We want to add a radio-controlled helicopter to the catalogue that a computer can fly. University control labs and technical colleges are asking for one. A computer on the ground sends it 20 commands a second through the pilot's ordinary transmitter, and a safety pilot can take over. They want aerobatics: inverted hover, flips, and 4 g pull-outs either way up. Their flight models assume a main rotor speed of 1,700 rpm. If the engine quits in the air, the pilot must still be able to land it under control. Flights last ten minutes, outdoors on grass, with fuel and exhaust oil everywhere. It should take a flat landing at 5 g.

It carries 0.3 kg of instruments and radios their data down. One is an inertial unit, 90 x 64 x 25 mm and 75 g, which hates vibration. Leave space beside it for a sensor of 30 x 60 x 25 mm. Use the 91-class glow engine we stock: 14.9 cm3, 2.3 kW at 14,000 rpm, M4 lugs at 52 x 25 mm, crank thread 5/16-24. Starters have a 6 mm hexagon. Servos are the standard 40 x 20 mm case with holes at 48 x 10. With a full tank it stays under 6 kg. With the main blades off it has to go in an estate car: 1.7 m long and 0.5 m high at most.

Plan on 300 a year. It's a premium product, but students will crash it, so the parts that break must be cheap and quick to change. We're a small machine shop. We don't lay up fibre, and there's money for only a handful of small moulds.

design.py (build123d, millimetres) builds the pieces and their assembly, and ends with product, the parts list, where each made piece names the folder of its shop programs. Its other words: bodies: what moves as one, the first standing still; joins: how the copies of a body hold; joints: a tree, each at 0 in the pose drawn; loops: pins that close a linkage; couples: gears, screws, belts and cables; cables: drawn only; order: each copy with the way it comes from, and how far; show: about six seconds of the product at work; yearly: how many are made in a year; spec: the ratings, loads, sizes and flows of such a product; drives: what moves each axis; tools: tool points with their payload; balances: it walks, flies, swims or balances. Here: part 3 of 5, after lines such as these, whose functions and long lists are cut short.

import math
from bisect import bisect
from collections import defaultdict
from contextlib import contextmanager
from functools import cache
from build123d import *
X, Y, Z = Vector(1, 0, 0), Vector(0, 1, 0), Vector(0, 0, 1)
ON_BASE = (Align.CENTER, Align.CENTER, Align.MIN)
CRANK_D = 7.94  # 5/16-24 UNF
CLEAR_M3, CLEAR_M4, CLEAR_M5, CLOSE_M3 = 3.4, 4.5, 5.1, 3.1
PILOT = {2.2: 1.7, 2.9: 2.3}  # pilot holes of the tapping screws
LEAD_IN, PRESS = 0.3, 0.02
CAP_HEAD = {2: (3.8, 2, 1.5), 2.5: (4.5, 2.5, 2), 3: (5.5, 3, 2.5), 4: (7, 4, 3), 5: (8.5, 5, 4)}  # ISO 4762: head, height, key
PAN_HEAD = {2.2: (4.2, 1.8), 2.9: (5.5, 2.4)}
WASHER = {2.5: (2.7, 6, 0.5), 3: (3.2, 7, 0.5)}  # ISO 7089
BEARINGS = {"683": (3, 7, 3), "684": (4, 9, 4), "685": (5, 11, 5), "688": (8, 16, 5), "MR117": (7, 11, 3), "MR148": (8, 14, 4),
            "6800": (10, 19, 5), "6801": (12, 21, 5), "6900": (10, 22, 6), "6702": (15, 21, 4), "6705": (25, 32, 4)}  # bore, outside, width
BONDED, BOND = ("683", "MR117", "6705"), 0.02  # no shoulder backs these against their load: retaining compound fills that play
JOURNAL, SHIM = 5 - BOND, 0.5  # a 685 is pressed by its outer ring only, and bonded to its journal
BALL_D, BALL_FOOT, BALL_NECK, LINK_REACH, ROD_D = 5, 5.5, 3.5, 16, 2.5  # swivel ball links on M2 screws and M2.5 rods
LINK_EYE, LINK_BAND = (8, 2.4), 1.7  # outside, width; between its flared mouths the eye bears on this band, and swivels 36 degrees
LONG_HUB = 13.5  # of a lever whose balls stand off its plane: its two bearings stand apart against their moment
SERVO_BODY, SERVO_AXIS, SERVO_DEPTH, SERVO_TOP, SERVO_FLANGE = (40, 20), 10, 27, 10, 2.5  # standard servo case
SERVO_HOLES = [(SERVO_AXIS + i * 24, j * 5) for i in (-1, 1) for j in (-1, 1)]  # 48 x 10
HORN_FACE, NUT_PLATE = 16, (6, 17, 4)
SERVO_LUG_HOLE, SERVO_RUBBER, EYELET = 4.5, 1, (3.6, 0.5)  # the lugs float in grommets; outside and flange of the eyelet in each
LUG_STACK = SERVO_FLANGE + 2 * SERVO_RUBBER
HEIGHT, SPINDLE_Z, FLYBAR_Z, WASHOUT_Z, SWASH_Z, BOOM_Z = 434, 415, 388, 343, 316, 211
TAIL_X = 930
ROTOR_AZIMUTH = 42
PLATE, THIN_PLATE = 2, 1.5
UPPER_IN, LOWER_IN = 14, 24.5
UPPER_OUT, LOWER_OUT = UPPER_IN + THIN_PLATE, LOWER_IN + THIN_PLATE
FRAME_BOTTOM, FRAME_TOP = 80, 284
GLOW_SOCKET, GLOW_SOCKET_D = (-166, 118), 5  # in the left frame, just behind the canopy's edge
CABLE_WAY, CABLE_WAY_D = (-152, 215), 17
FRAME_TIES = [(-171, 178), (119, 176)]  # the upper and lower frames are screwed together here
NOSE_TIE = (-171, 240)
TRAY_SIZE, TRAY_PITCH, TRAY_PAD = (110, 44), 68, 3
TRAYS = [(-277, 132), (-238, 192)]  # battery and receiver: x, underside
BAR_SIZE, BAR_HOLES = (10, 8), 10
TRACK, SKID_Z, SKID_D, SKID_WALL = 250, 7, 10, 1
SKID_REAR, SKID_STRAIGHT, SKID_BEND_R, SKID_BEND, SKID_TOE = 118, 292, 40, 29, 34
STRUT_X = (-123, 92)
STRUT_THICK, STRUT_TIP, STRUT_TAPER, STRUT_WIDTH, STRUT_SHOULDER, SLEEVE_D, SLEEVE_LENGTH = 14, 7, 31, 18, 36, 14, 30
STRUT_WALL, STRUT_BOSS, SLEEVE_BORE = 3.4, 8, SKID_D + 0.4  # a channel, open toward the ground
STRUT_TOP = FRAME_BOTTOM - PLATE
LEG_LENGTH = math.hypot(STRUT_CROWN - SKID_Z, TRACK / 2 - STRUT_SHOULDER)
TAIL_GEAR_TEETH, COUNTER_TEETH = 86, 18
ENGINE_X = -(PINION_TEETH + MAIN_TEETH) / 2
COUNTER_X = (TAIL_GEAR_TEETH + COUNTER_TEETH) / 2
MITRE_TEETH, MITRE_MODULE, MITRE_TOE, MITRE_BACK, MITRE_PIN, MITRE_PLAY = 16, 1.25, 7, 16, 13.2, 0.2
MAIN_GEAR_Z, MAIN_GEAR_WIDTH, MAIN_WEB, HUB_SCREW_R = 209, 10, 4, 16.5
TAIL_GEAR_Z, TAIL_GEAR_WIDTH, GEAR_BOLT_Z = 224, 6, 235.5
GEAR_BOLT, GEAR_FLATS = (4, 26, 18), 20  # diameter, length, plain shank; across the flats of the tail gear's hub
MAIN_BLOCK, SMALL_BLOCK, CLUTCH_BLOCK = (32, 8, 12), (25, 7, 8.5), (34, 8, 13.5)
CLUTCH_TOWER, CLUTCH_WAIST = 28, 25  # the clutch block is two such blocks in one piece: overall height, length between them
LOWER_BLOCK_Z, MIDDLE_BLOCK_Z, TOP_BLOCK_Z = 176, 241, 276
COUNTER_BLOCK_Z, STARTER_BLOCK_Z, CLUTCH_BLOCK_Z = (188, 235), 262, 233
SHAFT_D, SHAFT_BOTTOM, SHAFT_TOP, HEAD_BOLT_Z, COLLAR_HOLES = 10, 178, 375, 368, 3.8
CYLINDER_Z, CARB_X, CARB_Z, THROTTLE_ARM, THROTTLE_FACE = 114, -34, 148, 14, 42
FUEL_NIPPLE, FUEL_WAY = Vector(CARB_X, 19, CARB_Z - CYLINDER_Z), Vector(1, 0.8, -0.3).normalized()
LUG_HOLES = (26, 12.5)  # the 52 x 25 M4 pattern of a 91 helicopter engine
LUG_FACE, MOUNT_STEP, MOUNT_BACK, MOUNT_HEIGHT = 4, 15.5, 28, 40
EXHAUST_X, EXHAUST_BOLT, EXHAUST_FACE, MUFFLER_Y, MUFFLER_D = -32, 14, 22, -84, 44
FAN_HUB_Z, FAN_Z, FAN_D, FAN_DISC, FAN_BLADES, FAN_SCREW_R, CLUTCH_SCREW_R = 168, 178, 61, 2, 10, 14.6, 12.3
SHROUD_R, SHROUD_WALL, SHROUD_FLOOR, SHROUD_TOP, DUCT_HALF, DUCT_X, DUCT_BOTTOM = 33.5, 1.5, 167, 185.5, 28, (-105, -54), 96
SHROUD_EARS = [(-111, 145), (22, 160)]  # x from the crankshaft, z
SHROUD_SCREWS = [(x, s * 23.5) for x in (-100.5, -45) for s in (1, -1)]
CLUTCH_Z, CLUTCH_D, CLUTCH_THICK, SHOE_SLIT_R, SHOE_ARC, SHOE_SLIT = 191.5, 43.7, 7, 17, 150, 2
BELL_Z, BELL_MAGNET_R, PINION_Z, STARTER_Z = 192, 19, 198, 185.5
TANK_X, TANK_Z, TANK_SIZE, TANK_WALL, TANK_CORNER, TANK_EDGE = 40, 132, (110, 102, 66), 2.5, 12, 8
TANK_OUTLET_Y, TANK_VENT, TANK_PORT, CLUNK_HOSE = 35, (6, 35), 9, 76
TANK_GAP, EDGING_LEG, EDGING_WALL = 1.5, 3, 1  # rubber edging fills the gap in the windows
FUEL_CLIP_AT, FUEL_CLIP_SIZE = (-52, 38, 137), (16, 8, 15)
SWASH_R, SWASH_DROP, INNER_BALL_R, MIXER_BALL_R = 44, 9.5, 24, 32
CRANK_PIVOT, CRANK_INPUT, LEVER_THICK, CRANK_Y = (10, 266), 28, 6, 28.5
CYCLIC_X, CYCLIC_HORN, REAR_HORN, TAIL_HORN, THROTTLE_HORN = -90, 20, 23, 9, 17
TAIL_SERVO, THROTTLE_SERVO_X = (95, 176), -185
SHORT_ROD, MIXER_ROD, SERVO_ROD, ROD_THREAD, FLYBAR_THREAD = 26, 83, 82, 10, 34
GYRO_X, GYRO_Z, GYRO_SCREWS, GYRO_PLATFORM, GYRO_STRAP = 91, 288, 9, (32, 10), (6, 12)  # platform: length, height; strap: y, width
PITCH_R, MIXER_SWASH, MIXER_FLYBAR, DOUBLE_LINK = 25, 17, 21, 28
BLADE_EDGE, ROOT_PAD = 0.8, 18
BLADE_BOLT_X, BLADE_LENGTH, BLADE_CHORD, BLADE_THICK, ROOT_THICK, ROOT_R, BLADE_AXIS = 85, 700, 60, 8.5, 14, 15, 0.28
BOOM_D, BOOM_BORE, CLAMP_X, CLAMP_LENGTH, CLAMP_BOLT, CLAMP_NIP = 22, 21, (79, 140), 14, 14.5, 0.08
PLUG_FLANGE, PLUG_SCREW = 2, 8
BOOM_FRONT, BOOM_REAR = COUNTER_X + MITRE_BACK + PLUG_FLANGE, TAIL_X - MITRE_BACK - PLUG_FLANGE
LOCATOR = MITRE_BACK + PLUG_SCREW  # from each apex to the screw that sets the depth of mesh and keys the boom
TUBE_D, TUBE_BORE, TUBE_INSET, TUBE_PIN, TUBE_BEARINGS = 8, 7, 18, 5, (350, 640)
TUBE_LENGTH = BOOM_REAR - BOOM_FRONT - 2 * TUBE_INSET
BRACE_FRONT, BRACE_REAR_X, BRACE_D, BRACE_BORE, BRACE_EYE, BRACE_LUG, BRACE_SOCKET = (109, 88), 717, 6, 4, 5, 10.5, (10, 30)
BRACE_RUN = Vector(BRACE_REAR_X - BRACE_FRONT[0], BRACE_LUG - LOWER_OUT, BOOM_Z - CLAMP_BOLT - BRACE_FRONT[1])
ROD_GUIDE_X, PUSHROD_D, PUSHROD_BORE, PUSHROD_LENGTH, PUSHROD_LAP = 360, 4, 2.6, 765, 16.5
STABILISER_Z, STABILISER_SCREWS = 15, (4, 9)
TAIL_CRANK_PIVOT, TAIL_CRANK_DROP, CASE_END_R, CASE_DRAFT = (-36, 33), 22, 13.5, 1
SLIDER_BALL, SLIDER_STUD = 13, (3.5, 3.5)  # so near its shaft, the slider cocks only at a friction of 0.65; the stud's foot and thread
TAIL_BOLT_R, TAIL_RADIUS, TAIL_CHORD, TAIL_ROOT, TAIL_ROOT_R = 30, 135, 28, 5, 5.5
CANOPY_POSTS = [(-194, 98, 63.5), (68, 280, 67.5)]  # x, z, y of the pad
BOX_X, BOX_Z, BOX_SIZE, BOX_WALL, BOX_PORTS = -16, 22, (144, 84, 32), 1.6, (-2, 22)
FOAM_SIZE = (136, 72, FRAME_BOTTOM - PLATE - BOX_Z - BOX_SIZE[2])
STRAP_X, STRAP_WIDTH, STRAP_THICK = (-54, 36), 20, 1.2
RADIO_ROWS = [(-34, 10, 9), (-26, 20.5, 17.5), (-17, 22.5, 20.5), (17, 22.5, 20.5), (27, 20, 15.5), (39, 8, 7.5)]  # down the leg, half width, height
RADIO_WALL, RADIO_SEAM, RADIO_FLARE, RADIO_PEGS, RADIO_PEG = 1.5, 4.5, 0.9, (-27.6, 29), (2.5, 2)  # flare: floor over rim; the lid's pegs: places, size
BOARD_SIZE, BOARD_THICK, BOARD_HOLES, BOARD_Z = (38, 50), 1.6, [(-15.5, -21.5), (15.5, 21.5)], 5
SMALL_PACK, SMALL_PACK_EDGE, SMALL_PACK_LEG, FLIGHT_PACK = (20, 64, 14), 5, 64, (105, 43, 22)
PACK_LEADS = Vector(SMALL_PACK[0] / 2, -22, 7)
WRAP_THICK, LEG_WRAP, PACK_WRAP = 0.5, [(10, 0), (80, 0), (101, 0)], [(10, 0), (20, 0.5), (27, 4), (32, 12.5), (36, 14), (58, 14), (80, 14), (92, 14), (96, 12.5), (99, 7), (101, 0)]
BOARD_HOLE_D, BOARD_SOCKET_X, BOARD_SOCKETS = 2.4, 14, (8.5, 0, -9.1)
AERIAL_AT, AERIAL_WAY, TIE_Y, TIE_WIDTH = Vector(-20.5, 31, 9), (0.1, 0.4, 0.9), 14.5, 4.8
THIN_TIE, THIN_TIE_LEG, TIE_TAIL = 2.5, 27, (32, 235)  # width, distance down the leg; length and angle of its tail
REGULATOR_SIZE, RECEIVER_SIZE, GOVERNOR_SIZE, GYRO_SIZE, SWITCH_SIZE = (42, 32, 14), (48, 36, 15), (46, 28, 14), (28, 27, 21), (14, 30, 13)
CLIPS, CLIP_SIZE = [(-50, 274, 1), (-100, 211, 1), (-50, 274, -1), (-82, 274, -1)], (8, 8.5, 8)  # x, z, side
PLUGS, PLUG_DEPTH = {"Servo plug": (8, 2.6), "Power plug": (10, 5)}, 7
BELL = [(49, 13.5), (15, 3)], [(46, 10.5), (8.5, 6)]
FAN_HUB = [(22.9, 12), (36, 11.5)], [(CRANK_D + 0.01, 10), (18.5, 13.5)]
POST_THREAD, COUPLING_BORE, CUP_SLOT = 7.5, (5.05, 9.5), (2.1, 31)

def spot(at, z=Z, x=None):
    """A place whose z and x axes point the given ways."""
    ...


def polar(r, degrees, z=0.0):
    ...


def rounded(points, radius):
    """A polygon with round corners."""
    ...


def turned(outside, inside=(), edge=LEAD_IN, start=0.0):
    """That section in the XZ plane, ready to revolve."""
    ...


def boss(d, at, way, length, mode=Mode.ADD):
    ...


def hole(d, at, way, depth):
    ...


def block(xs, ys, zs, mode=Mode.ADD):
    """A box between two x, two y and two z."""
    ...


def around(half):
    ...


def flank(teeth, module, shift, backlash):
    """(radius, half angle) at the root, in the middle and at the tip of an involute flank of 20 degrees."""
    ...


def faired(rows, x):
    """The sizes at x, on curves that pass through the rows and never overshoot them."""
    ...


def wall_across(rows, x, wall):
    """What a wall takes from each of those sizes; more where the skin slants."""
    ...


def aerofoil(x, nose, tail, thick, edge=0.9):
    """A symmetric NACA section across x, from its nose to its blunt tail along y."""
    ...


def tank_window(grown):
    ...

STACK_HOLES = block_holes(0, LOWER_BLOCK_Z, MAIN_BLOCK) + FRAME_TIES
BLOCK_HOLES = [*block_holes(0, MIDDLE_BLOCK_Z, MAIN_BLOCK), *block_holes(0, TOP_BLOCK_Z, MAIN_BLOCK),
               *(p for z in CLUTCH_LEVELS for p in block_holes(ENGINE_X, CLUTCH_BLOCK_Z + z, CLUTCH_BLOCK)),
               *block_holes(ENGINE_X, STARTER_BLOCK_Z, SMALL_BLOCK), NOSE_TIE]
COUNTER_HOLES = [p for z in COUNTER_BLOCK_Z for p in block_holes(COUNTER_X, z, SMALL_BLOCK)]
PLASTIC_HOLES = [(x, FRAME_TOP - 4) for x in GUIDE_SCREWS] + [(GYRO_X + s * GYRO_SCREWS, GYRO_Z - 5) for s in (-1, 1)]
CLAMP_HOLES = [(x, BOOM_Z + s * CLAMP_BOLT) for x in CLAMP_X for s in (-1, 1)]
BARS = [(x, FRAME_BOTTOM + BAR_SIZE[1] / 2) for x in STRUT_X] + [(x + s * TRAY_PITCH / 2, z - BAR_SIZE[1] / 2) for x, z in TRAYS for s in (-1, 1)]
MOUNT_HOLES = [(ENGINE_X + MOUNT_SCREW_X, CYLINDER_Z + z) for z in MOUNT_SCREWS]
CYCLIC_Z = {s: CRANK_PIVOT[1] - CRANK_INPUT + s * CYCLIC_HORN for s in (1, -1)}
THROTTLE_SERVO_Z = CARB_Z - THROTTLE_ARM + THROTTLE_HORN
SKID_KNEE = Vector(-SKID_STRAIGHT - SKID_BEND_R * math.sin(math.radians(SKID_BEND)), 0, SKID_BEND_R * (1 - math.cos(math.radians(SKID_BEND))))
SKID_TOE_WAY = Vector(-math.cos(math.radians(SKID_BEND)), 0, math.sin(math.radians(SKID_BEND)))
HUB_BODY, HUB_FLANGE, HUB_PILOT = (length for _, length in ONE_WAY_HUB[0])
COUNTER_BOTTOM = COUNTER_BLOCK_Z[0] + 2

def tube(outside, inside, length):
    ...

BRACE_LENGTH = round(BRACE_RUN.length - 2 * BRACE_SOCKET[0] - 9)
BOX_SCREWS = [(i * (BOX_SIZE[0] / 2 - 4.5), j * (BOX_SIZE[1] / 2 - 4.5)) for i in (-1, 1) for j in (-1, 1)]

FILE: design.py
def make_instrument_box():
    length, width, height = BOX_SIZE
    with BuildPart() as box:
        with BuildSketch():
            RectangleRounded(length, width, 4)
        extrude(amount=height - BOX_WALL)
        with BuildSketch(Plane.XY.offset(BOX_WALL)):
            RectangleRounded(length - 2 * BOX_WALL, width - 2 * BOX_WALL, 4 - BOX_WALL)
        extrude(amount=height, mode=Mode.SUBTRACT)
        for x, y in BOX_SCREWS:
            boss(7, (x, y, BOX_WALL), Z, height - 2 * BOX_WALL)
            hole(PILOT[2.2], (x, y, height), -Z, 9)
        for x in BOX_PORTS:
            hole(7, (x, width / 2, 16), -Y, BOX_WALL)
    return box.part


def make_box_lid():
    with BuildPart() as lid:
        with BuildSketch():
            RectangleRounded(*BOX_SIZE[:2], 4)
            with Locations(*BOX_SCREWS):
                Circle(2.5 / 2, mode=Mode.SUBTRACT)
        extrude(amount=BOX_WALL)
    return lid.part


def make_tray_pad():
    with BuildPart() as pad:
        with BuildSketch():
            RectangleRounded(*TRAY_SIZE, 5)
            with GridLocations(TRAY_PITCH, 2 * BAR_HOLES, 2, 2):
                Circle(4, mode=Mode.SUBTRACT)
        extrude(amount=TRAY_PAD)
    return pad.part


def make_foam_pad():
    with BuildPart() as pad:
        with BuildSketch():
            RectangleRounded(*FOAM_SIZE[:2], 12)
        extrude(amount=FOAM_SIZE[2])
    return pad.part


def radio_arch(half, top, foot):
    with BuildSketch(mode=Mode.PRIVATE) as arch:
        with BuildLine():
            Bezier((half, foot), (half, top), (0, top + (top - foot) / 3), (-half, top), (-half, foot))
            Line((-half, foot), (half, foot))
        make_face()
    return arch.sketch


def radio_dome(inset, foot):
    """The radio's pod is blunt toward the frames, and tapers to the leg's width at the skid."""
    places = [RADIO_ROWS[0][0] + inset, *(row[0] for row in RADIO_ROWS[1:-1]), RADIO_ROWS[-1][0] - inset]
    arches = [Plane.XZ.offset(-y) * radio_arch(*(size - wall for size, wall in zip(faired(RADIO_ROWS, y), wall_across(RADIO_ROWS, y, inset))), foot) for y in places]
    with BuildPart(mode=Mode.PRIVATE) as dome:
        for run in (arches[:3], arches[2:4], arches[3:]):
            loft(run)
    return dome.part


def radio_plan(inset):
    return Pos(0, 0, -RADIO_SEAM) * section(radio_dome(inset, RADIO_SEAM - 0.5), Plane.XY.offset(RADIO_SEAM), mode=Mode.PRIVATE)


def make_radio_case():
    """A shallow tray with flared sides."""
    with BuildPart() as case:
        for inset, mode in ((0, Mode.ADD), (RADIO_WALL, Mode.SUBTRACT)):
            rim = radio_plan(inset)
            loft([Pos(0, 0, inset) * scale(rim, RADIO_FLARE, about=(0, 0, 0), mode=Mode.PRIVATE), Pos(0, 0, RADIO_SEAM) * rim], mode=mode)
        for x, y in BOARD_HOLES:
            boss(5.5, (x, y, 1), Z, BOARD_Z - 1)
            hole(PILOT[2.2], (x, y, BOARD_Z), -Z, BOARD_Z)
        for y in RADIO_PEGS:
            boss(5.5, (0, y, 1), Z, RADIO_SEAM - 1)
            hole(RADIO_PEG[0] + 0.5, (0, y, RADIO_SEAM), -Z, RADIO_PEG[1] + 0.3)
    return case.part


def make_radio_lid():
    """Two pegs locate it; the ties hold it down."""
    with BuildPart(mode=Mode.PRIVATE) as room:
        add(radio_dome(RADIO_WALL, RADIO_SEAM - 1))
        for y in RADIO_PEGS:
            hole(4, Y * y, Z, 30)
    with BuildPart() as lid:
        add(radio_dome(0, RADIO_SEAM - 0.5))
        boss(8, AERIAL_AT, X, 15)
        add(room.part, mode=Mode.SUBTRACT)
        split(bisect_by=Plane.XY.offset(RADIO_SEAM), keep=Keep.TOP)
        for y in RADIO_PEGS:
            boss(RADIO_PEG[0], (0, y, RADIO_SEAM), -Z, RADIO_PEG[1])
        with BuildSketch(Plane.YZ.offset(BOARD_SOCKET_X)):  # the leads leave here
            with Locations((0, BOARD_Z + 4)):
                RectangleRounded(24, 5, 2)
        extrude(amount=BOARD_SOCKET_X, mode=Mode.SUBTRACT)
        hole(5, AERIAL_AT, X, 12)
    return lid.part


def make_radio_board():
    with BuildPart() as board:
        with BuildSketch():
            RectangleRounded(*BOARD_SIZE, 2)
            with Locations(*BOARD_HOLES):
                Circle(BOARD_HOLE_D / 2, mode=Mode.SUBTRACT)
        extrude(amount=BOARD_THICK)
    return board.part


# ================================================================ bought parts
@cache
def make_cap_screw(d, length):
    head, height, key = CAP_HEAD[d]
    with BuildPart() as screw:
        boss(head, (0, 0, 0), Z, height)
        boss(d, (0, 0, 0), -Z, length)
        with BuildSketch(Plane.XY.offset(height)):
            RegularPolygon(key / 2, 6, major_radius=False)
        extrude(amount=-0.55 * height, mode=Mode.SUBTRACT)
    return screw.part


@cache
def make_button_screw(d, length):
    with BuildPart() as screw:
        revolve(turned([(d, length), (5.7, 0.3), ((5.7, 4.6), 0.8), ((4.6, 2.8), 0.55)], edge=0, start=-length), Axis.Z)
        with BuildSketch(Plane.XY.offset(1.65)):
            RegularPolygon(1, 6, major_radius=False)
        extrude(amount=-1.1, mode=Mode.SUBTRACT)
    return screw.part


@cache
def make_tapping_screw(d, length):
    head, height = PAN_HEAD[d]
    with BuildPart() as screw:
        revolve(turned([((0.2 * d, d), 0.8 * d), (d, length - 0.8 * d), (head, 0.6 * height), ((head, 0.66 * head), 0.4 * height)], edge=0, start=-length), Axis.Z)
        with BuildSketch(Plane.XY.offset(height)):
            Rectangle(d, d / 4)
            Rectangle(d / 4, d)
        extrude(amount=-height / 2, mode=Mode.SUBTRACT)
    return screw.part

@cache
def make_set_screw(d, length):
    with BuildPart() as screw:
        revolve(turned([((0.77 * d, d), 0.12 * d), (d, length - 0.12 * d)], edge=0, start=-length), Axis.Z)
        with BuildSketch():
            RegularPolygon(d / 4, 6, major_radius=False)
        extrude(amount=-d / 2, mode=Mode.SUBTRACT)
    return screw.part


def make_nut(d, across, hexagon, height):
    with BuildPart() as nut:
        with BuildSketch():
            RegularPolygon(across / 2, 6, major_radius=False)
        extrude(amount=hexagon)
        boss(0.94 * across, (0, 0, 0), Z, height)
        hole(d, (0, 0, 0), Z, height)
    return nut.part


def make_ring(inside, outside, width):
    """Washers, shims, races and roller clutches."""
    return tube(outside, inside, width)


def make_inner_ring(size):
    bore, outside, width = BEARINGS[size]
    with BuildPart() as ring:
        revolve(turned([(bore + 0.32 * (outside - bore), width)], [(bore, width)], edge=0.15), Axis.Z)
    return ring.part


def make_outer_ring(size):
    bore, outside, width = BEARINGS[size]
    with BuildPart() as ring:
        revolve(turned([(outside, width)], [(bore + 0.32 * (outside - bore) + 0.4, width)], edge=0.2), Axis.Z)
    return ring.part


def make_pin(d, length):
    with BuildPart() as pin:
        revolve(turned([(d, length)], edge=0.2), Axis.Z)
    return pin.part


def make_link_ball():
    with BuildPart() as ball:
        revolve(turned([(4.2, 0.8), ((4.2, 2.8), 1.2), (2.8, BALL_FOOT + BALL_NECK - 2)], edge=0, start=-BALL_FOOT), Axis.Z)
        Sphere(BALL_D / 2)
        hole(2.05, Z * BALL_NECK, -Z, BALL_FOOT + BALL_NECK)
    return ball.part


def link_eye(place):
    (outside, width), socket = LINK_EYE, BALL_D / 2 + 0.03
    lip, flare = math.sqrt(socket**2 - LINK_BAND**2 / 4), (width - LINK_BAND) / 2
    with Locations(place):
        Cylinder(outside / 2, width)
        with Locations((4.5, 0)):
            Box(5, 4.4, width)
        Sphere(socket, mode=Mode.SUBTRACT)
        with Locations(*[spot(Z * s * (LINK_BAND / 2 - flare), Z * s) for s in (-1, 1)]):
            Cone(lip - 3 * flare, lip + 3 * flare, 2 * flare, align=ON_BASE, mode=Mode.SUBTRACT)


def make_ball_link():
    with BuildPart() as link:
        link_eye(Location())
        boss(4.8, X * 6, X, LINK_REACH - 6)
        hole(ROD_D, X * LINK_REACH, -X, LINK_REACH - 6.5)
    return link.part


def make_double_link():
    with BuildPart() as link:
        link_eye(Location())
        link_eye(spot(X * DOUBLE_LINK, Y, -X))
        boss(4.8, X * 6, X, DOUBLE_LINK - 12)
    return link.part


def make_ball_stud():
    with BuildPart() as stud:
        revolve(turned([(2.8, SLIDER_STUD[0] - 0.8), (4.5, 0.8), (3, SLIDER_STUD[1])], edge=0), Axis.Z)
        Sphere(BALL_D / 2)
    return stud.part


def make_ball(d, width, bore):
    """The inner ring of a spherical bearing, or a pivot ball; it slides on its shaft."""
    with BuildPart() as ball:
        Sphere(d / 2)
        Box(2 * d, 2 * d, width, mode=Mode.INTERSECT)
        hole(bore + 0.04, Z * width, -Z, 2 * width)
    return ball.part


def make_swash_race():
    with BuildPart() as race:
        Cylinder(19 / 2, 6)
        Sphere(8.03, mode=Mode.SUBTRACT)
    return race.part


def make_mitre_gear():
    """The apex of its cone is the origin, and a tooth lies on +x. Full rudder, 1.2 N m, puts 90 MPa on its roots and 780 on its flanks."""
    r, root2 = MITRE_TEETH * MITRE_MODULE / 2, math.sqrt(2)
    back_r, toe = r * root2, 0.68
    root_r, points = flank(MITRE_TEETH * root2, MITRE_MODULE, 0, MITRE_PLAY)

    def heel(radius, degrees=0.0):
        p = polar(radius, degrees)
        return Vector(r + (p.X - back_r) / root2, p.Y, r - (p.X - back_r) / root2)

    side = [(root_r - 0.5, points[0][1]), *points]
    outline = [heel(a, b) for a, b in side] + [heel(a, -b) for a, b in side[::-1]]
    tooth = Solid.make_loft([Wire.make_polygon([p * f for p in outline]) for f in (1, toe)], ruled=True)
    root = heel(root_r)
    with BuildPart() as gear:
        with BuildSketch(Plane.XZ):
            Polygon((0, MITRE_TOE), (root.X * MITRE_TOE / root.Z, MITRE_TOE), (root.X, root.Z), (root.X - 1, root.Z + 1), (6, root.Z + 1), (6, MITRE_BACK - 0.5),
                    (3.5, MITRE_BACK - 0.5), (3.5, MITRE_BACK), (0, MITRE_BACK), align=None)
        revolve(axis=Axis.Z)
        with PolarLocations(0, MITRE_TEETH):
            add(tooth)
        hole(5.01, (0, 0, 0), Z, MITRE_BACK)
        hole(2, (9, 0, MITRE_PIN), -X, 18)
    return gear.part


def make_main_blade():
    """The origin is the bolt, and the nose is at -y."""
    nose, tail = -BLADE_AXIS * BLADE_CHORD, (1 - BLADE_AXIS) * BLADE_CHORD
    with BuildPart() as blade:
        loft([aerofoil(x, nose, tail, BLADE_THICK, BLADE_EDGE) for x in (10, BLADE_LENGTH + 1)], ruled=True)
        with BuildSketch(Plane.XY.offset(-ROOT_THICK)):  # swept root, rounded tip
            add(rounded([(0, nose - 9), (BLADE_LENGTH, nose - 9), (BLADE_LENGTH, tail + 4), (95, tail + 4), (22, ROOT_R - 1), (0, ROOT_R - 1)], 12))
        extrude(amount=2 * ROOT_THICK, mode=Mode.INTERSECT)
        with BuildPart() as root:
            with BuildSketch():
                with Locations((ROOT_PAD / 2, 0)):
                    SlotCenterToCenter(ROOT_PAD, 2 * ROOT_R)
            extrude(amount=ROOT_THICK / 2, both=True)
            chamfer(root.faces().filter_by(Axis.Z).edges(), 2)
        hole(CLEAR_M5, Z * ROOT_THICK / 2, -Z, ROOT_THICK)
    return blade.part


def make_tail_blade():
    span, nose, tail = TAIL_RADIUS - TAIL_BOLT_R, -0.27 * TAIL_CHORD, 0.73 * TAIL_CHORD
    with BuildPart() as blade:
        extrude(aerofoil(6, nose, tail, 4), span - 5, dir=X)
        with BuildSketch(Plane.XY.offset(-TAIL_ROOT)):
            add(rounded([(-4, nose - 5), (span, nose - 5), (span, tail + 2), (34, tail + 2), (12, 5), (-4, 5)], 7))
        extrude(amount=2 * TAIL_ROOT, mode=Mode.INTERSECT)
        with BuildSketch():
            with Locations((4, 0)):
                SlotCenterToCenter(8, 2 * TAIL_ROOT_R)
        extrude(amount=TAIL_ROOT / 2, both=True)
        hole(3.1, Z * TAIL_ROOT / 2, -Z, TAIL_ROOT)
    return blade.part


def make_servo():
    length, width = SERVO_BODY
    with BuildPart() as servo:
        with BuildSketch(Plane.XY.offset(-SERVO_DEPTH)):
            with Locations((SERVO_AXIS, 0)):
                RectangleRounded(length, width, 1.5)
        extrude(amount=SERVO_DEPTH + SERVO_TOP)
        with BuildSketch():
            with Locations((SERVO_AXIS, 0)):
                RectangleRounded(length + 15, width - 2, 2)
            with Locations(*SERVO_HOLES):
                Circle(SERVO_LUG_HOLE / 2, mode=Mode.SUBTRACT)
        extrude(amount=SERVO_FLANGE)
        hole(6, Z * SERVO_TOP, -Z, 6)
    return servo.part


def make_horn(reach, shaft_start, face):
    """The output of a servo or of the carburettor: a shaft, and an arm on +x with an M2 thread."""
    with BuildPart() as output:
        with BuildSketch(Plane.XY.offset(face)):
            Circle(5)
            with Locations((reach / 2, 0)):
                SlotCenterToCenter(reach, 6)
        extrude(amount=-4)
        boss(5.94, Z * shaft_start, Z, face - shaft_start)
        hole(2, (reach, 0, face), -Z, 4)
    return output.part


def make_engine():
    """A two-stroke of 14.9 cm3; the origin is where the cylinder's axis meets the crankshaft's."""
    carb = Vector(CARB_X, 0, CARB_Z - CYLINDER_Z)
    with BuildPart() as engine:
        revolve(turned([(42, 46), ((42, 30), 6), ((30, 27), 23)], start=-26), Axis.Z)
        block(around(LUG_FACE), around(30.5), around(18))
        boss(34, (0, 0, 0), -X, 94)
        for x in range(44, 68, 4):
            boss(46, X * -x, -X, 1.6)
        for x in range(68, 96, 4):
            boss(50, X * -x, -X, 1.6)
        boss(8, X * -94, -X, 6)  # glow plug
        block((EXHAUST_X - 9, EXHAUST_X + 9), (-EXHAUST_FACE, 18), around(19.5))
        boss(18, Z * carb.Z, -X, 48)
        hole(11, (-48, 0, carb.Z), X, 6)
        boss(16, carb - Y * 20, Y, 46)
        boss(7, carb, -Y, 36)  # needle valve
        boss(4, FUEL_NIPPLE, FUEL_WAY, 15)
        hole(6, carb + Y * 26, -Y, 10)
        hole(15, Z * 49, -Z, 26)
        hole(12, (EXHAUST_X, -EXHAUST_FACE, 0), Y, 6)
        for s in (-1, 1):
            hole(3.2, (EXHAUST_X, 30, s * EXHAUST_BOLT), -Y, 60)
            for t in (-1, 1):
                hole(4.2, (-LUG_FACE, s * LUG_HOLES[0], t * LUG_HOLES[1]), X, 2 * LUG_FACE)
    return engine.part


def make_crankshaft():
    with BuildPart() as crank:
        revolve(turned([(14.94, 26.1), (24, 4.9), (CRANK_D, 17)], start=23), Axis.Z)
    return crank.part


def make_glow_cap():
    with BuildPart() as cap:
        revolve(turned([(11, 8), (5, 5)], [(7.8, 5), (0, 8)]), Axis.Z)
    return cap.part


def make_muffler():
    with BuildPart() as muffler:
        with BuildSketch(Plane((-88, MUFFLER_Y, 0), x_dir=X, z_dir=Z)):
            Polygon((0, 0), (212, 0), (212, 8), (196, MUFFLER_D / 2), (8, MUFFLER_D / 2), (0, 14), align=None)
        revolve(axis=Axis((0, MUFFLER_Y, 0), X))
        block((EXHAUST_X - 9, EXHAUST_X + 9), (-EXHAUST_FACE, -EXHAUST_FACE - 15), around(19.5))
        boss(18, (EXHAUST_X, -EXHAUST_FACE, 0), -Y, 46)
        outlet = Vector(1, 0, -0.5).normalized()
        boss(13, (118, MUFFLER_Y, 0), outlet, 34)
        hole(10, Vector(118, MUFFLER_Y, 0) + outlet * 34, -outlet, 22)
        boss(4, (10, MUFFLER_Y, 0), -Z, MUFFLER_D / 2 + 7)  # pressure nipple
        hole(12, (EXHAUST_X, -EXHAUST_FACE, 0), -Y, 20)
        for z in around(EXHAUST_BOLT):
            hole(3, (EXHAUST_X, -EXHAUST_FACE, z), -Y, 12)
    return muffler.part


def plug_section(kind, oversize=0.0):
    """Two cut corners key it."""
    w, h = ((size + oversize) / 2 for size in PLUGS[kind])
    return rounded([(-w, -h), (w, -h), (w, h / 3), (w - h / 2, h), (h / 2 - w, h), (-w, h / 3)], 0)


RECEIVER_PLUGS = [("Servo plug", y) for y in (-14, -9, -4, 1, 6)] + [("Power plug", 12.5)]
SOCKETS = {"Regulator": [("Power plug", spot((8, 8, REGULATOR_SIZE[2]), Z, X))],
           "Receiver": [(kind, spot((17, y, RECEIVER_SIZE[2]), Z, X)) for kind, y in RECEIVER_PLUGS],
           "Governor": [("Servo plug", spot((x, GOVERNOR_SIZE[1] / 2, 7), Y, X)) for x in (-2, 12)],
           "Gyro": [("Servo plug", spot((GYRO_SIZE[0] / 2, -6, 10), X, Y))],
           "Switch": [("Power plug", spot((0, SWITCH_SIZE[1] / 2, 7), Y, X))]}


def make_plug(kind):
    with BuildPart() as plug:
        extrude(plug_section(kind, 2 * PRESS), PLUG_DEPTH, both=True)
    return plug.part


def make_case(size, unit=None):
    """The case of a battery or of an electronic unit, with its sockets."""
    with BuildPart() as case:
        Box(*size, align=ON_BASE)
        fillet(case.edges().filter_by(Axis.Z) + case.edges().group_by(Axis.Z)[-1], min(1.5, size[2] / 4))
        for kind, mouth in SOCKETS.get(unit, []):
            extrude(mouth * plug_section(kind), PLUG_DEPTH, both=True, mode=Mode.SUBTRACT)
    return case.part


def make_switch():
    with BuildPart() as switch:
        add(make_case(SWITCH_SIZE, "Switch"))
        block(around(2.5), (0, 6), (SWITCH_SIZE[2], 20))
    return switch.part


def make_aerial():
    with BuildPart() as aerial:
        boss(4.9, Z * -3, Z, 3)
        boss(7, (0, 0, 0), Z, 7)
        boss(2.6, Z * 5, AERIAL_WAY, 55)
    return aerial.part


def make_round(*steps, bore=0, start=0):
    """Plugs, nipples and other small round parts."""
    with BuildPart() as part:
        revolve(turned(steps, [(bore, sum(length for _, length in steps))], start=start), Axis.Z)
    return part.part


def make_tank_edging():
    """A U-section strip round the window, open at the tail servo."""
    # Its back is 2 thick, and is drawn as the tank squeezes it, to 1.5
    with BuildPart() as edging:
        extrude(tank_window(TANK_GAP + EDGING_LEG), THIN_PLATE / 2 + EDGING_WALL, both=True)
        extrude(tank_window(TANK_GAP + EDGING_LEG) - tank_window(TANK_GAP), THIN_PLATE / 2, both=True, mode=Mode.SUBTRACT)
        extrude(tank_window(0), THIN_PLATE / 2 + EDGING_WALL, both=True, mode=Mode.SUBTRACT)
        block((TANK_X + 15, TANK_X + 70), (TANK_Z + 21, TANK_Z + 50), around(5), Mode.SUBTRACT)
    return edging.part


def make_cable_clip():
    length, width, height = CLIP_SIZE
    with BuildPart() as clip:
        Box(*CLIP_SIZE, align=ON_BASE)
        block(around(length), around(width / 2 - 1), (1, height - 1), Mode.SUBTRACT)
        block(around(length), around(0.5), (1, height), Mode.SUBTRACT)
    return clip.part


def make_fuel_clip():
    """A sprung loop that pinches the hose shut for filling; the hose runs along x."""
    length, width, height = FUEL_CLIP_SIZE
    with BuildPart() as clip:
        with BuildSketch(Plane.XZ):
            with Locations((0, 4.5 - height / 2)):
                RectangleRounded(length, height, 4)
                RectangleRounded(length - 2.4, height - 2.4, 2.8, mode=Mode.SUBTRACT)
            Polygon((-2, 5 - height), (2, 5 - height), (0, -3.5), align=None)
        extrude(amount=width / 2, both=True)
        hole(4.8, X * -length, X, 2 * length)
    return clip.part


def make_strap(outline, width, thick):
    """A closed band round an outline, which lies across z."""
    with BuildPart() as strap:
        with BuildSketch():
            add(rounded(outline, 0))
            offset(amount=thick)
            add(rounded(outline, 0), mode=Mode.SUBTRACT)
        extrude(amount=width / 2, both=True)
    return strap.part


def make_small_pack():
    with BuildPart() as pack:
        Box(*SMALL_PACK, align=ON_BASE)
        fillet(pack.edges(), SMALL_PACK_EDGE)
    return pack.part


def leg_section(distance, height, grown):
    """Round a leg, that far down it, and round a pack of that height on its outer face."""
    depth = STRUT_TIP + (STRUT_THICK - STRUT_TIP) * min(1, (LEG_LENGTH - distance) / STRUT_TAPER)
    share = height / SMALL_PACK[2]
    below, above = (width / 2 + grown for width in (STRUT_WIDTH, STRUT_WIDTH + share * (SMALL_PACK[0] - STRUT_WIDTH + 1)))
    with BuildSketch(mode=Mode.PRIVATE) as girth:
        Polygon((-below, -depth - grown), (below, -depth - grown), (above, height + grown), (-above, height + grown), align=None)
        fillet(girth.vertices().group_by(Axis.Y)[-1], 2 + share * (SMALL_PACK_EDGE - 2) + grown)
    return girth.sketch


def make_wrap(rows):
    """Tape wound down a leg; a pack's leads leave between two of its turns."""
    with BuildPart() as wrap:
        for grown, mode in ((WRAP_THICK, Mode.ADD), (0, Mode.SUBTRACT)):
            loft([Plane.XZ.offset(-distance) * leg_section(distance, height, grown) for distance, height in rows], ruled=True, mode=mode)
        if rows is PACK_WRAP:
            hole(6, PACK_LEADS + (-1, SMALL_PACK_LEG, 0.5), X, 3)
    return wrap.part


def radio_girth(grown):
    """From the lower corners of the taped leg straight to the pod's tray, and over its lid."""
    half, top = (size + grown for size in faired(RADIO_ROWS, TIE_Y))
    corners = [(STRUT_WIDTH / 2 + WRAP_THICK + grown / 2, -STRUT_THICK - 2 * WRAP_THICK - grown), (half * RADIO_FLARE, -grown / 2), (half, RADIO_SEAM - 0.5 - grown / 2)]
    return radio_arch(half, top, corners[-1][1]) + rounded(corners + [(-x, z) for x, z in corners[::-1]], 0)


def make_radio_tie():
    with BuildPart() as tie:
        extrude(radio_girth(STRAP_THICK) - radio_girth(0), TIE_WIDTH / 2, both=True)
    return tie.part


def make_tailed_tie():
    """A cable tie round a leg, with its head and its uncut tail."""
    length, angle = TIE_TAIL
    with BuildPart() as tie:
        extrude(leg_section(THIN_TIE_LEG, 0, WRAP_THICK + STRAP_THICK) - leg_section(THIN_TIE_LEG, 0, WRAP_THICK), THIN_TIE / 2, both=True)
        with Locations((-STRUT_WIDTH / 2 - WRAP_THICK - 2.5, 2 - STRUT_THICK)):
            Box(4.5, 4, THIN_TIE + 2)
            Box(length, 1, THIN_TIE, rotation=(0, 0, angle), align=(Align.MIN, Align.CENTER, Align.CENTER))
    return tie.part


# ================================================================ where each copy sits, in the order of assembly
FLIGHT = Pos(0, 0, HEIGHT) * Rot(180, 0, 0)
PLACES, BODIES, JOINS, JOINTS, LOOPS, STEPS = defaultdict(list), defaultdict(list), [], [], [], [[]]


def point(frame, *p):
    return (frame * Pos(*p)).position


def axis(frame, way=Z):
    return point(frame, way) - frame.position


def flown(p):
    return [round(v, 4) for v in point(FLIGHT, p)]


def aimed(way):
    return [round(v, 5) for v in axis(FLIGHT, Vector(way))]


def copy(name, body, place):
    PLACES[name].append(place)
    BODIES[body].append(f"{name}-{len(PLACES[name])}")
    return BODIES[body][-1]


def put(copies, way, travel=60):
    """A step of the assembly; way is a direction, a list of moves, or how the piece is formed in place."""
    if isinstance(way, str):
        STEPS[-1].append({"put": copies, "in_place": way})
    elif isinstance(way, list):
        STEPS[-1].append({"put": copies, "path": [aimed(move) for move in way]})
    else:
        STEPS[-1].append({"put": copies, "from": aimed(Vector(way).normalized()), "travel": travel})


def join(a, b, how):
    JOINS.append([a, b, how])


def fit(name, body, place, way=None, travel=60, **joins):
    """One copy, which comes along its own z unless a way is given; joins: press=, glue=, ... and the other copy."""
    new = copy(name, body, place)
    put([new], axis(place) if way is None else way, travel)
    for how, other in joins.items():
        join(new, other, how)
    return new


def fit_all(name, body, points, way, travel=45):
    """Screws, nuts or spacers that come from the same side."""
    put([copy(name, body, spot(p, way)) for p in points], way, travel)


def fit_unit(place, way, travel, *parts):
    """The fixed and the moving part of a bought unit: (name, body) or (name, body, its own place)."""
    names = [copy(part[0], part[1], part[2] if len(part) > 2 else place) for part in parts]
    put(names, way, travel)
    return names


@contextmanager
def group(name, way, travel=120):
    STEPS.append([])
    yield
    steps = STEPS.pop()
    STEPS[-1].append({"group": name, "steps": steps})
    put([f"@{name}"], way, travel)


def bearing(size, housing, shaft, mouth, way, depth=0.0, travel=30, bonded=False):
    """Presses or bonds a bearing into the housing (copy, body), depth below the seat's mouth; gives its inner ring."""
    place = spot(Vector(mouth) - way * (depth + BEARINGS[size][2]), way)
    outer, inner = fit_unit(place, way, travel, (f"Bearing {size} outer", housing[1]), (f"Bearing {size} inner", shaft))
    join(outer, housing[0], "glue" if bonded or size in BONDED else "press")
    return inner


def joint(name, kind, on, moves, at, way, **more):
    JOINTS.append({"name": name, "type": kind, "on": on, "moves": moves, "at": flown(at), "axis": aimed(way), **more})


def loop(first, second, at, way, **more):
    LOOPS.append({"between": [first, second], "at": flown(at), "axis": aimed(way), **more})


def sideways(y):
    """For a plate drawn in side view: its underside at y, its thickness toward -y."""
    return spot((0, y, 0), -Y, X)


def across(holes, y):
    return [(x, y, z) for x, z in holes]


def servo(kind, name, plate, at, side, along, horn_way, sidestep=None):
    """A servo on rubber, on the outer face of a frame plate; its nut plates are bonded on, so that it is changed from outside.

    With a sidestep, the move that takes its horn through the window, its output points inward."""
    out = -side if sidestep else side
    origin = Vector(at) + side * (SERVO_RUBBER + SERVO_FLANGE * bool(sidestep))
    lugs = [point(spot(at, side, along), x, y, 0) for x, y in SERVO_HOLES]
    with group(name, [side * 6.5, sidestep, side * 60] if sidestep else side, 60):
        fit_unit(spot(origin, out, along), side, 60, (kind, "frame"), (f"{kind} horn", name, spot(origin, out, horn_way)))
        fit_all("Servo grommet", "frame", lugs, side)
        fit_all("Servo eyelet", "frame", lugs, side)
    for x in sorted({x for x, _ in SERVO_HOLES}):
        fit("Nut plate", "frame", spot(Vector(at) + along * x - side * THIN_PLATE, -side, along), Z if sidestep else -side, glue=plate)
    fit_all("Cap screw M3x10", "frame", [p + side * (LUG_STACK + EYELET[1]) for p in lugs], side)
    joint(name, "hinge", "frame", name, origin + out * SERVO_TOP, out, range=SERVO_RANGE[name])
    return name, origin + out * (HORN_FACE + BALL_FOOT) + horn_way * HORNS[kind], out


def eye_place(end, toward):
    """end: the body, the centre and the axis of a ball."""
    _, centre, stud = end
    along = (toward - centre).normalized()
    return spot(centre, stud - along * stud.dot(along), along)


def link_end(body, end, toward, way=None, travel=30):
    """A ball link on the rod of that body."""
    (carrier, centre, stud), eye = end, eye_place(end, toward)
    fit_unit(eye, -axis(eye, X) if way is None else way, travel, ("Ball link", body), ("Link ball", carrier, spot(centre, stud)))


def ball_screw(end):
    carrier, centre, stud = end
    fit("Cap screw M2x14", carrier, spot(centre + stud * BALL_NECK, stud), travel=20)


def rod_place(first, second, length):
    along = (second[1] - first[1]).normalized()
    return spot((first[1] + second[1]) / 2 - along * length / 2, along)


def rod_joints(name, first, second):
    joint(name, "ball", first[0], name, first[1], (second[1] - first[1]).normalized())
    loop(name, second[0], second[1], second[2], type="ball")


def linked_rod(name, piece, length, first, second, way):
    with group(name, way, 80):
        fit(piece, name, rod_place(first, second, length))
        link_end(name, first, second[1])
        link_end(name, second, first[1])


def control_rod(name, piece, length, first, second, way):
    linked_rod(name, piece, length, first, second, way)
    ball_screw(first)
    ball_screw(second)
    rod_joints(name, first, second)


def lever_bearings(piece, name, place, base, hub=LEVER_THICK, below=LEVER_THICK / 2):
    lever_copy, foot = fit(piece, name, place), place * Pos(0, 0, -below)
    bearing("683", (lever_copy, name), base, foot.position, -axis(place))
    if hub == LONG_HUB:
        fit("Lever spacer", base, foot * Pos(0, 0, BEARINGS["683"][2]))
    bearing("683", (lever_copy, name), base, point(foot, 0, 0, hub), axis(place))


def lever_screw(name, base, at, out, screw, face=LEVER_THICK / 2):
    fit("Shim 3x4.5", base, spot(at + out * face, out))
    fit(screw, base, spot(at + out * (face + SHIM), out))
    joint(name, "hinge", base, name, at, out)


def inner_shim(base, at, out, hub=LEVER_THICK):
    fit("Shim 3x4.5", base, spot(at - out * (hub - LEVER_THICK / 2 + SHIM), out))


def seated_block(piece, size, bearing_size, x, z, shaft, up=True):
    """A bearing block with its bearing; gives the inner ring."""
    way = Z if up else -Z
    housing = fit(piece, "frame", spot((x, 0, z + (0 if up else size[1])), way, X))
    return bearing(bearing_size, (housing, "frame"), shaft, (x, 0, z + (size[1] if up else 0)), way)


def dressed_lower_frame(side):
    """A lower frame with its edging and its canopy post."""
    middle, (x, z, _) = side * (LOWER_IN + THIN_PLATE / 2), CANOPY_POSTS[0]
    plate = fit(f"{SIDES[side].title()} lower frame", "frame", sideways(middle + THIN_PLATE / 2))
    fit("Tank edging", "frame", sideways(middle), "opened")
    fit("Front post", "frame", spot((x, side * LOWER_OUT, z), Y * side))
    fit("Cap screw M3x8", "frame", spot((x, side * LOWER_IN, z), Y * -side))
    return plate


SIDES = {1: "right", -1: "left"}
HORNS = {"Servo": CYCLIC_HORN, "Rear servo": REAR_HORN, "Tail servo": TAIL_HORN, "Throttle servo": THROTTLE_HORN}
# The transmitter's end points: 12 degrees of collective with 10 of swashplate tilt (7 of cyclic) on top, tail pitch from -26 to +38, 80 degrees of throttle.
SERVO_RANGE = {"right swash servo": [-48, 48], "left swash servo": [-48, 48], "rear swash servo": [-48, 48], "tail servo": [-42, 30], "throttle servo": [-32, 32]}
HEAD = Rot(0, 0, ROTOR_AZIMUTH)
HALVES = {1: HEAD, 2: HEAD * Rot(0, 0, 180)}
# Tooth meets gap all along the tail drive.
GEAR_LAG = math.remainder(ROTOR_AZIMUTH, 360 / TAIL_GEAR_TEETH) * TAIL_GEAR_TEETH / COUNTER_TEETH
COUNTER_TURN = 180 - 4.5 * 360 / COUNTER_TEETH - GEAR_LAG
TUBE_WAY = (-Z).rotate(Axis.X, COUNTER_TURN + 180 / MITRE_TEETH)
TAIL = Pos(TAIL_X, 0, BOOM_Z)
TAIL_ROTOR = TAIL * Rot(0, COUNTER_TURN % (360 / MITRE_TEETH), 0)

# ---------------------------------------------------------------- upper frames and the gear train
left_upper = fit("Left upper frame", "frame", sideways(-UPPER_IN))
left_horn = servo("Servo", "left swash servo", left_upper, (CYCLIC_X, -UPPER_OUT, CYCLIC_Z[-1]), -Y, -X, Z)
rear_horn = servo("Rear servo", "rear swash servo", left_upper, (SWASH_R + REAR_HORN, -UPPER_OUT, CRANK_PIVOT[1]), -Y, X, -X, X * 17)
shaft_rings = []
for z, up in ((LOWER_BLOCK_Z, True), (MIDDLE_BLOCK_Z, False), (TOP_BLOCK_Z, True)):
    with group(f"main block {z}", Y):
        shaft_rings.append(seated_block("Main block", MAIN_BLOCK, "6800", 0, z, "rotor", up))

with group("main gears", Y):  # later they slide out through the gate, rolling off both pinions; here the pinions come after them
    HUB_Z, SLEEVE_Z = MAIN_GEAR_Z + MAIN_GEAR_WIDTH - MAIN_WEB - HUB_FLANGE - HUB_BODY, LOWER_BLOCK_Z + MAIN_BLOCK[1]
    hub = fit("One-way hub", "rotor", Pos(0, 0, HUB_Z))
    fit("One-way bearing", "rotor", Pos(0, 0, HUB_Z + 5.5), press=hub)
    main_gear = fit("Main gear", "rotor", Pos(0, 0, MAIN_GEAR_Z))
    fit_all("Cap screw M3x8", "rotor", [polar(HUB_SCREW_R, 60 * k, MAIN_GEAR_Z + MAIN_GEAR_WIDTH) for k in range(6)], Z)
    sleeve = fit("Sleeve", "rotor", HEAD * Pos(0, 0, SLEEVE_Z))
    hub_rings = [bearing("6801", (hub, "rotor"), "rotor", Z * HUB_Z, -Z),
                 bearing("6702", (hub, "rotor"), "rotor", Z * (HUB_Z + HUB_BODY + HUB_FLANGE + HUB_PILOT), Z, depth=1)]
    fit("Hub spacer", "rotor", Pos(0, 0, SLEEVE_Z), -Z)
    tail_gear = fit("Tail gear", "rotor", HEAD * Pos(0, 0, TAIL_GEAR_Z))
main_shaft = fit("Main shaft", "rotor", HEAD * Pos(0, 0, SHAFT_BOTTOM), travel=120)
fit("Lock nut M4", "rotor", HEAD * spot((0, -GEAR_FLATS / 2, GEAR_BOLT_Z), -Y), X)
fit("Gear bolt", "rotor", HEAD * spot((0, GEAR_FLATS / 2, GEAR_BOLT_Z), Y))
collar = fit("Collar", "rotor", Pos(0, 0, FRAME_TOP), travel=100)
fit("Magnet", "rotor", spot((0, 6.7, FRAME_TOP + COLLAR_HOLES), Y), glue=collar)
for s in (-1, 1):
    fit("Set screw M3x4", "rotor", spot((s * 9, 0, FRAME_TOP + COLLAR_HOLES), X * s))

with group("clutch stack", [X * -3, Y * 120]):
    clutch_block = fit("Clutch block", "frame", Pos(ENGINE_X, 0, CLUTCH_BLOCK_Z))
    pinion_rings = [bearing("6900", (clutch_block, "frame"), "bell", (ENGINE_X, 0, CLUTCH_BLOCK_Z + z), way) for z, way in ((0, -Z), (CLUTCH_TOWER, Z))]
    with group("bell", -Z):
        bell = fit("Clutch bell", "bell", Pos(ENGINE_X, 0, BELL_Z))
        liner = fit("Clutch liner", "bell", Pos(ENGINE_X, 0, BELL_Z), -Z, glue=bell)
        pinion = fit("Pinion", "bell", Pos(ENGINE_X, 0, PINION_Z), press=bell)
        for x in around(BELL_MAGNET_R):
            fit("Magnet", "bell", Pos(ENGINE_X + x, 0, BELL_Z + BELL[0][0][1] - 2), glue=bell)
    starter = fit("Starter shaft", "starter", spot((ENGINE_X, 0, STARTER_Z), Z, Y), -Z, 100)
    with group("starter block", Z):
        starter_ring = seated_block("Small block", SMALL_BLOCK, "685", ENGINE_X, STARTER_BLOCK_Z, "starter")
    fit("Starter coupling", "starter", spot((ENGINE_X, 0, STARTER_BLOCK_Z + SMALL_BLOCK[1]), Z, Y))
    fit("Set screw M4x4", "starter", spot((ENGINE_X, 6, STARTER_BLOCK_Z + SMALL_BLOCK[1] + 5), Y))

with group("countershaft", [X * 3, Y * 120]):
    COUNTER_WAY = polar(1, COUNTER_TURN)
    countershaft = fit("Countershaft", "countershaft", spot((COUNTER_X, 0, COUNTER_BOTTOM), Z, COUNTER_WAY))
    fit("Gear cover", "frame", Pos(COUNTER_X, 0, BOOM_Z), -Z)
    counter_mitre = fit("Mitre gear", "countershaft", spot((COUNTER_X, 0, BOOM_Z), -Z, COUNTER_WAY))
    fit("Spring pin 2x12", "countershaft", spot(Vector(COUNTER_X, 0, BOOM_Z - MITRE_PIN) - COUNTER_WAY * 6, COUNTER_WAY), press=countershaft)
    for z, up in zip(COUNTER_BLOCK_Z, (True, False)):
        with group(f"countershaft block {z}", -Z if up else Z):
            join(seated_block("Small block", SMALL_BLOCK, "685", COUNTER_X, z, "countershaft", up), countershaft, "glue")
for rings, shaft in ((shaft_rings, main_shaft), (hub_rings, sleeve), (pinion_rings, pinion), ([starter_ring], starter)):
    for ring in rings:  # all but the bonded pinion are push fits, located by shoulders, collar and coupling
        join(ring, shaft, "glue" if shaft == pinion else "press")

fit_all("Standoff", "frame", across([*FRAME_TIES, NOSE_TIE, CRANK_PIVOT, CANOPY_POSTS[1][:2]], -UPPER_IN), Y)
guide = fit("Swash guide", "frame", Pos(0, 0, FRAME_TOP), Y)
platform = fit("Gyro platform", "frame", Pos(GYRO_X, 0, GYRO_Z), Y)
clamps = [fit("Boom clamp", "frame", spot((x, 0, BOOM_Z), Y * s, X), Y) for x in CLAMP_X for s in (-1, 1)]
with group("right upper frame", Y):
    right_upper = fit("Right upper frame", "frame", sideways(UPPER_OUT))
    right_horn = servo("Servo", "right swash servo", right_upper, (CYCLIC_X, UPPER_OUT, CYCLIC_Z[1]), Y, -X, -Z)
for s in SIDES:
    fit_all("Cap screw M3x8", "frame", across(BLOCK_HOLES + COUNTER_HOLES, s * UPPER_OUT), Y * s)
    fit_all("Tapping screw 2.9x9.5", "frame", across(PLASTIC_HOLES, s * UPPER_OUT), Y * s)
    fit("Cable grommet", "frame", spot((CABLE_WAY[0], s * UPPER_OUT, CABLE_WAY[1]), Y * s), travel=15)
fit_all("Cap screw M3x40", "frame", across(CLAMP_HOLES, UPPER_OUT), Y)
fit_all("Lock nut M3", "frame", across(CLAMP_HOLES, -UPPER_OUT), -Y)

# ---------------------------------------------------------------- engine, tank and lower frames
ENGINE = Pos(ENGINE_X, 0, CYLINDER_Z)
with group("engine", -Z, 150):
    engine, crank, _ = fit_unit(ENGINE, Z, 60, ("Engine", "frame"), ("Crankshaft", "crankshaft"),
                                ("Throttle arm", "throttle", spot((ENGINE_X + CARB_X, 0, CARB_Z), Y, -Z)))
    fit("Engine mount", "frame", ENGINE, X)
    fit_all("Cap screw M4x18", "frame", [point(ENGINE, -LUG_FACE, s * LUG_HOLES[0], t * LUG_HOLES[1]) for s in (-1, 1) for t in (-1, 1)], -X, 100)
    fit("Fan shroud", "frame", Pos(ENGINE_X, 0, 0), travel=120)
    GLOW_CAP = ENGINE * spot(X * -95, -X, Z)
    fit("Glow cap", "frame", GLOW_CAP, press=engine)
    with group("fan", Z):
        fit("Fan hub", "crankshaft", Pos(ENGINE_X, 0, FAN_HUB_Z))
        fit("Fan", "crankshaft", Pos(ENGINE_X, 0, FAN_Z), -Z)
        fit_all("Button screw M3x8", "crankshaft", [(ENGINE_X, y, FAN_Z) for y in around(FAN_SCREW_R)], -Z)
    fit("Crank nut", "crankshaft", Pos(ENGINE_X, 0, FAN_HUB_Z + FAN_HUB[1][0][1]))
    fit("Shroud lid", "frame", Pos(ENGINE_X, 0, SHROUD_TOP))
    fit_all("Tapping screw 2.2x6.5", "frame", [(ENGINE_X + x, y, SHROUD_TOP + SHROUD_WALL) for x, y in SHROUD_SCREWS], Z)
    clutch = fit("Clutch", "crankshaft", Pos(ENGINE_X, 0, CLUTCH_Z))
    fit("Starter one-way bearing", "crankshaft", Pos(ENGINE_X, 0, STARTER_Z), press=clutch)
    fit_all("Cap screw M3x12", "crankshaft", [(ENGINE_X + x, 0, CLUTCH_Z + CLUTCH_THICK) for x in around(CLUTCH_SCREW_R)], Z)
    # The pilot bearing slips onto the pinion's end: it centres the clutch in the bell before the mount's screws are tightened, and keeps it there.
    join(bearing("MR148", (clutch, "crankshaft"), "bell", (ENGINE_X, 0, PINION_Z + BEARINGS["MR148"][2]), Z), pinion, "press")  # a push fit

tail_crank_ball = ("tail crank", point(TAIL, TAIL_CRANK_PIVOT[0], 0, -TAIL_CRANK_DROP), -Y)

for s in SIDES:
    fit_all("Frame spacer", "frame", across(STACK_HOLES, s * UPPER_OUT), Y * s)
with group("left lower frame", [Z * -12, Y * -120]):
    left_lower = dressed_lower_frame(-1)
    tail_horn = servo("Tail servo", "tail servo", left_lower, (TAIL_SERVO[0], -LOWER_OUT, TAIL_SERVO[1]), -Y, -X, Z, Z * -2)
    GLOW = spot((GLOW_SOCKET[0], -LOWER_OUT, GLOW_SOCKET[1]), -Y, X)
    fit("Glow socket", "frame", GLOW)
    fit("Glow socket nut", "frame", GLOW * spot(Z * -THIN_PLATE, -Z))
    link_end("tail pushrod", tail_horn, tail_crank_ball[1], Y)
    ball_screw(tail_horn)
with group("tank", Y, 150):
    tank = fit("Tank", "frame", Pos(TANK_X, 0, TANK_Z))
    TANK_FRONT = Vector(TANK_X - TANK_SIZE[0] / 2, TANK_OUTLET_Y, TANK_Z)
    with group("clunk line", -X):
        outlet = fit("Tank outlet", "frame", spot(TANK_FRONT, -X), press=tank)  # lipped, and squeezed 14% in its port, like the vent
        hose = fit("Clunk hose", "frame", spot(TANK_FRONT + X * 4.5, X), press=outlet)
        fit("Clunk", "frame", spot(TANK_FRONT + X * (4.5 + CLUNK_HOSE), X), press=hose)
put([copy("Cross bar", "frame", spot((x, 0, z), Z, Y)) for x, z in BARS], Y)
with group("right lower frame", Y):
    right_lower = dressed_lower_frame(1)
    throttle_horn = servo("Throttle servo", "throttle servo", right_lower, (THROTTLE_SERVO_X, LOWER_OUT, THROTTLE_SERVO_Z), Y, -X, -Z)
for s in SIDES:
    fit_all("Cap screw M3x20", "frame", across(STACK_HOLES, s * LOWER_OUT), Y * s)
    fit_all("Cap screw M3x8", "frame", across(BARS, s * LOWER_OUT), Y * s)
    fit_all("Cap screw M4x10", "frame", across(MOUNT_HOLES, s * LOWER_OUT), Y * s)
    fit_all("Tapping screw 2.9x9.5", "frame", across([(ENGINE_X + x, z) for x, z in SHROUD_EARS], s * LOWER_OUT), Y * s)
    POST = spot((CANOPY_POSTS[1][0], s * UPPER_OUT, CANOPY_POSTS[1][1]), Y * s)
    fit("Stud M3x16", "frame", POST * Pos(0, 0, POST_THREAD - 1))
    fit("Rear post", "frame", POST)
fit("Tank vent", "frame", Pos(*TANK_VENT, TANK_Z + TANK_SIZE[2] / 2), travel=10, press=tank)
fit("Muffler", "frame", ENGINE, -Y)
FUEL_CLIP = Pos(FUEL_CLIP_AT) * Rot(0, 13, 9)
fit("Fuel clip", "frame", FUEL_CLIP, Y)
fit_all("Cap screw M3x50", "frame", [point(ENGINE, EXHAUST_X, 18, z) for z in around(EXHAUST_BOLT)], Y, 70)
control_rod("throttle rod", "Servo rod", SERVO_ROD, throttle_horn, ("throttle", Vector(ENGINE_X + CARB_X, THROTTLE_FACE + BALL_FOOT, CARB_Z - THROTTLE_ARM), Y), Y)

# ---------------------------------------------------------------- trays and landing gear
pads = []
for x, z in TRAYS:
    tray = fit("Tray", "frame", Pos(x, 0, z), [Z * 1, X * -150])
    fit_all("Button screw M3x8", "frame", [(x + i * TRAY_PITCH / 2, j * BAR_HOLES, z + PLATE) for i in (-1, 1) for j in (-1, 1)], Z)
    pads.append(fit("Tray pad", "frame", Pos(x, 0, z + PLATE), [Z * 3, X * -150], glue=tray))
bottom_plate = fit("Bottom plate", "frame", Pos(0, 0, FRAME_BOTTOM - PLATE), -Z)
struts = []
for x in STRUT_X:
    struts.append(fit("Strut", "frame", Pos(x, 0, 0), -Z))
    for y in around(TRACK / 2):
        fit("Insert M3x4", "frame", Pos(x, y, SKID_Z + 11), press=struts[-1])  # heat-set
    for piece, under in (("Washer M3", 0), ("Cap screw M3x12", WASHER[3][2])):
        fit_all(piece, "frame", [(x, y, STRUT_TOP - STRUT_WALL - under) for y in around(BAR_HOLES)], -Z)
for s in SIDES:
    SKID = Pos(SKID_REAR, s * TRACK / 2, SKID_Z)
    skid = fit("Skid", "frame", SKID, -X, 270)
    fit_all("Set screw M3x6", "frame", [(x, s * TRACK / 2, SKID_Z + 11) for x in STRUT_X], Z)
    fit("Skid cap", "frame", SKID * spot((0, 0, 0), X), press=skid)
    fit("Skid cap", "frame", SKID * spot(SKID_KNEE + SKID_TOE_WAY * SKID_TOE, SKID_TOE_WAY), press=skid)

# ---------------------------------------------------------------- boom, torque tube and braces
BRACE_CLAMP = Pos(BRACE_REAR_X, 0, BOOM_Z)
tube_mitres = []
with group("boom", X, 150):
    boom = fit("Boom", "frame", spot((BOOM_FRONT, 0, BOOM_Z), X, Z))
    with group("torque tube", X, 900):
        TUBE = spot((BOOM_FRONT + TUBE_INSET, 0, BOOM_Z), X, TUBE_WAY)
        torque_tube = fit("Torque tube", "torque tube", TUBE)
        for z, inward in ((0, Z), (TUBE_LENGTH, -Z)):
            fit("Tube plug", "torque tube", TUBE * spot(Z * z, inward, X), -axis(TUBE, inward), glue=torque_tube)
        for x in TUBE_BEARINGS:
            with group(f"tube bearing {x}", X, 600):
                carrier = fit("Bearing carrier", "frame", spot((x, 0, BOOM_Z), X))
                join(fit("O-ring", "frame", spot((x + 5, 0, BOOM_Z), X), "opened", press=boom), carrier, "press")
                join(bearing("MR148", (carrier, "frame"), "torque tube", (x + 10, 0, BOOM_Z), X, 3), torque_tube, "press")  # pushed on and bonded
        for z in (TUBE_PIN, TUBE_LENGTH - TUBE_PIN):
            fit("Spring pin 2x12", "torque tube", TUBE * spot((-6, 0, z), X), press=torque_tube)
    for apex, inward in ((COUNTER_X, X), (TAIL_X, -X)):
        END = spot((apex, 0, BOOM_Z), inward, TUBE_WAY)
        with group(f"drive end {apex:.0f}", -inward):
            plug = fit("Boom plug", "frame", spot((apex, 0, BOOM_Z), inward, Z) * Pos(0, 0, MITRE_BACK))
            rings = [bearing("685", (plug, "frame"), "torque tube", point(END, 0, 0, MITRE_BACK + z), inward * s) for z, s in ((0, -1), (16, 1))]
            cup = fit("Drive cup", "torque tube", END * Pos(0, 0, MITRE_TOE))
            tube_mitres.append(fit("Mitre gear", "torque tube", END, -inward))
            fit("Spring pin 2x12", "torque tube", END * spot((-6, 0, MITRE_PIN), X), press=cup)
            for ring in rings:
                join(ring, cup, "glue")
        fit("Set screw M3x5", "frame", spot(Vector(apex, 0, BOOM_Z + BOOM_D / 2 - 0.05) + inward * (MITRE_BACK + PLUG_SCREW), Z))
    fit("Rod guide", "frame", Pos(ROD_GUIDE_X, 0, BOOM_Z), X, 600, glue=boom)
    fit("Brace clamp", "frame", BRACE_CLAMP, X, 250, clamp=boom)
    fit("Stabiliser", "frame", BRACE_CLAMP * Pos(0, 0, STABILISER_Z))
    fit_all("Tapping screw 2.2x6.5", "frame", [point(BRACE_CLAMP, STABILISER_SCREWS[0], y, STABILISER_Z + THIN_PLATE) for y in around(STABILISER_SCREWS[1])], Z)
fit("Cap screw M3x10", "frame", spot((COUNTER_X + LOCATOR, -UPPER_OUT, BOOM_Z), -Y))
for half in clamps:
    join(half, boom, "clamp")
for s in SIDES:
    front = Vector(BRACE_FRONT[0], s * (LOWER_OUT + BRACE_EYE / 2), BRACE_FRONT[1])
    run = Vector(BRACE_RUN.X, s * BRACE_RUN.Y, BRACE_RUN.Z)
    with group(f"{SIDES[s]} brace", Y * s):
        brace = fit("Brace", "frame", spot(front + run / 2 - run.normalized() * BRACE_LENGTH / 2, run))
        for eye, sign in ((front, 1), (front + run, -1)):
            fit("Brace end", "frame", spot(eye, Y * -s * sign, Vector(run.X, 0, run.Z) * sign), run * -sign, glue=brace)
    fit("Cap screw M3x12", "frame", spot(front + Y * s * BRACE_EYE / 2, Y * s))
    fit("Lock nut M3", "frame", spot((front.X, s * LOWER_IN, front.Z), Y * -s), [Y * -s * 8, X * 30])
fit("Cap screw M3x40", "frame", BRACE_CLAMP * spot((0, BRACE_LUG + BRACE_EYE, -CLAMP_BOLT), Y))
fit("Lock nut M3", "frame", BRACE_CLAMP * spot((0, -BRACE_LUG - BRACE_EYE, -CLAMP_BOLT), -Y))
PUSHROD = rod_place(tail_horn, tail_crank_ball, PUSHROD_LENGTH)
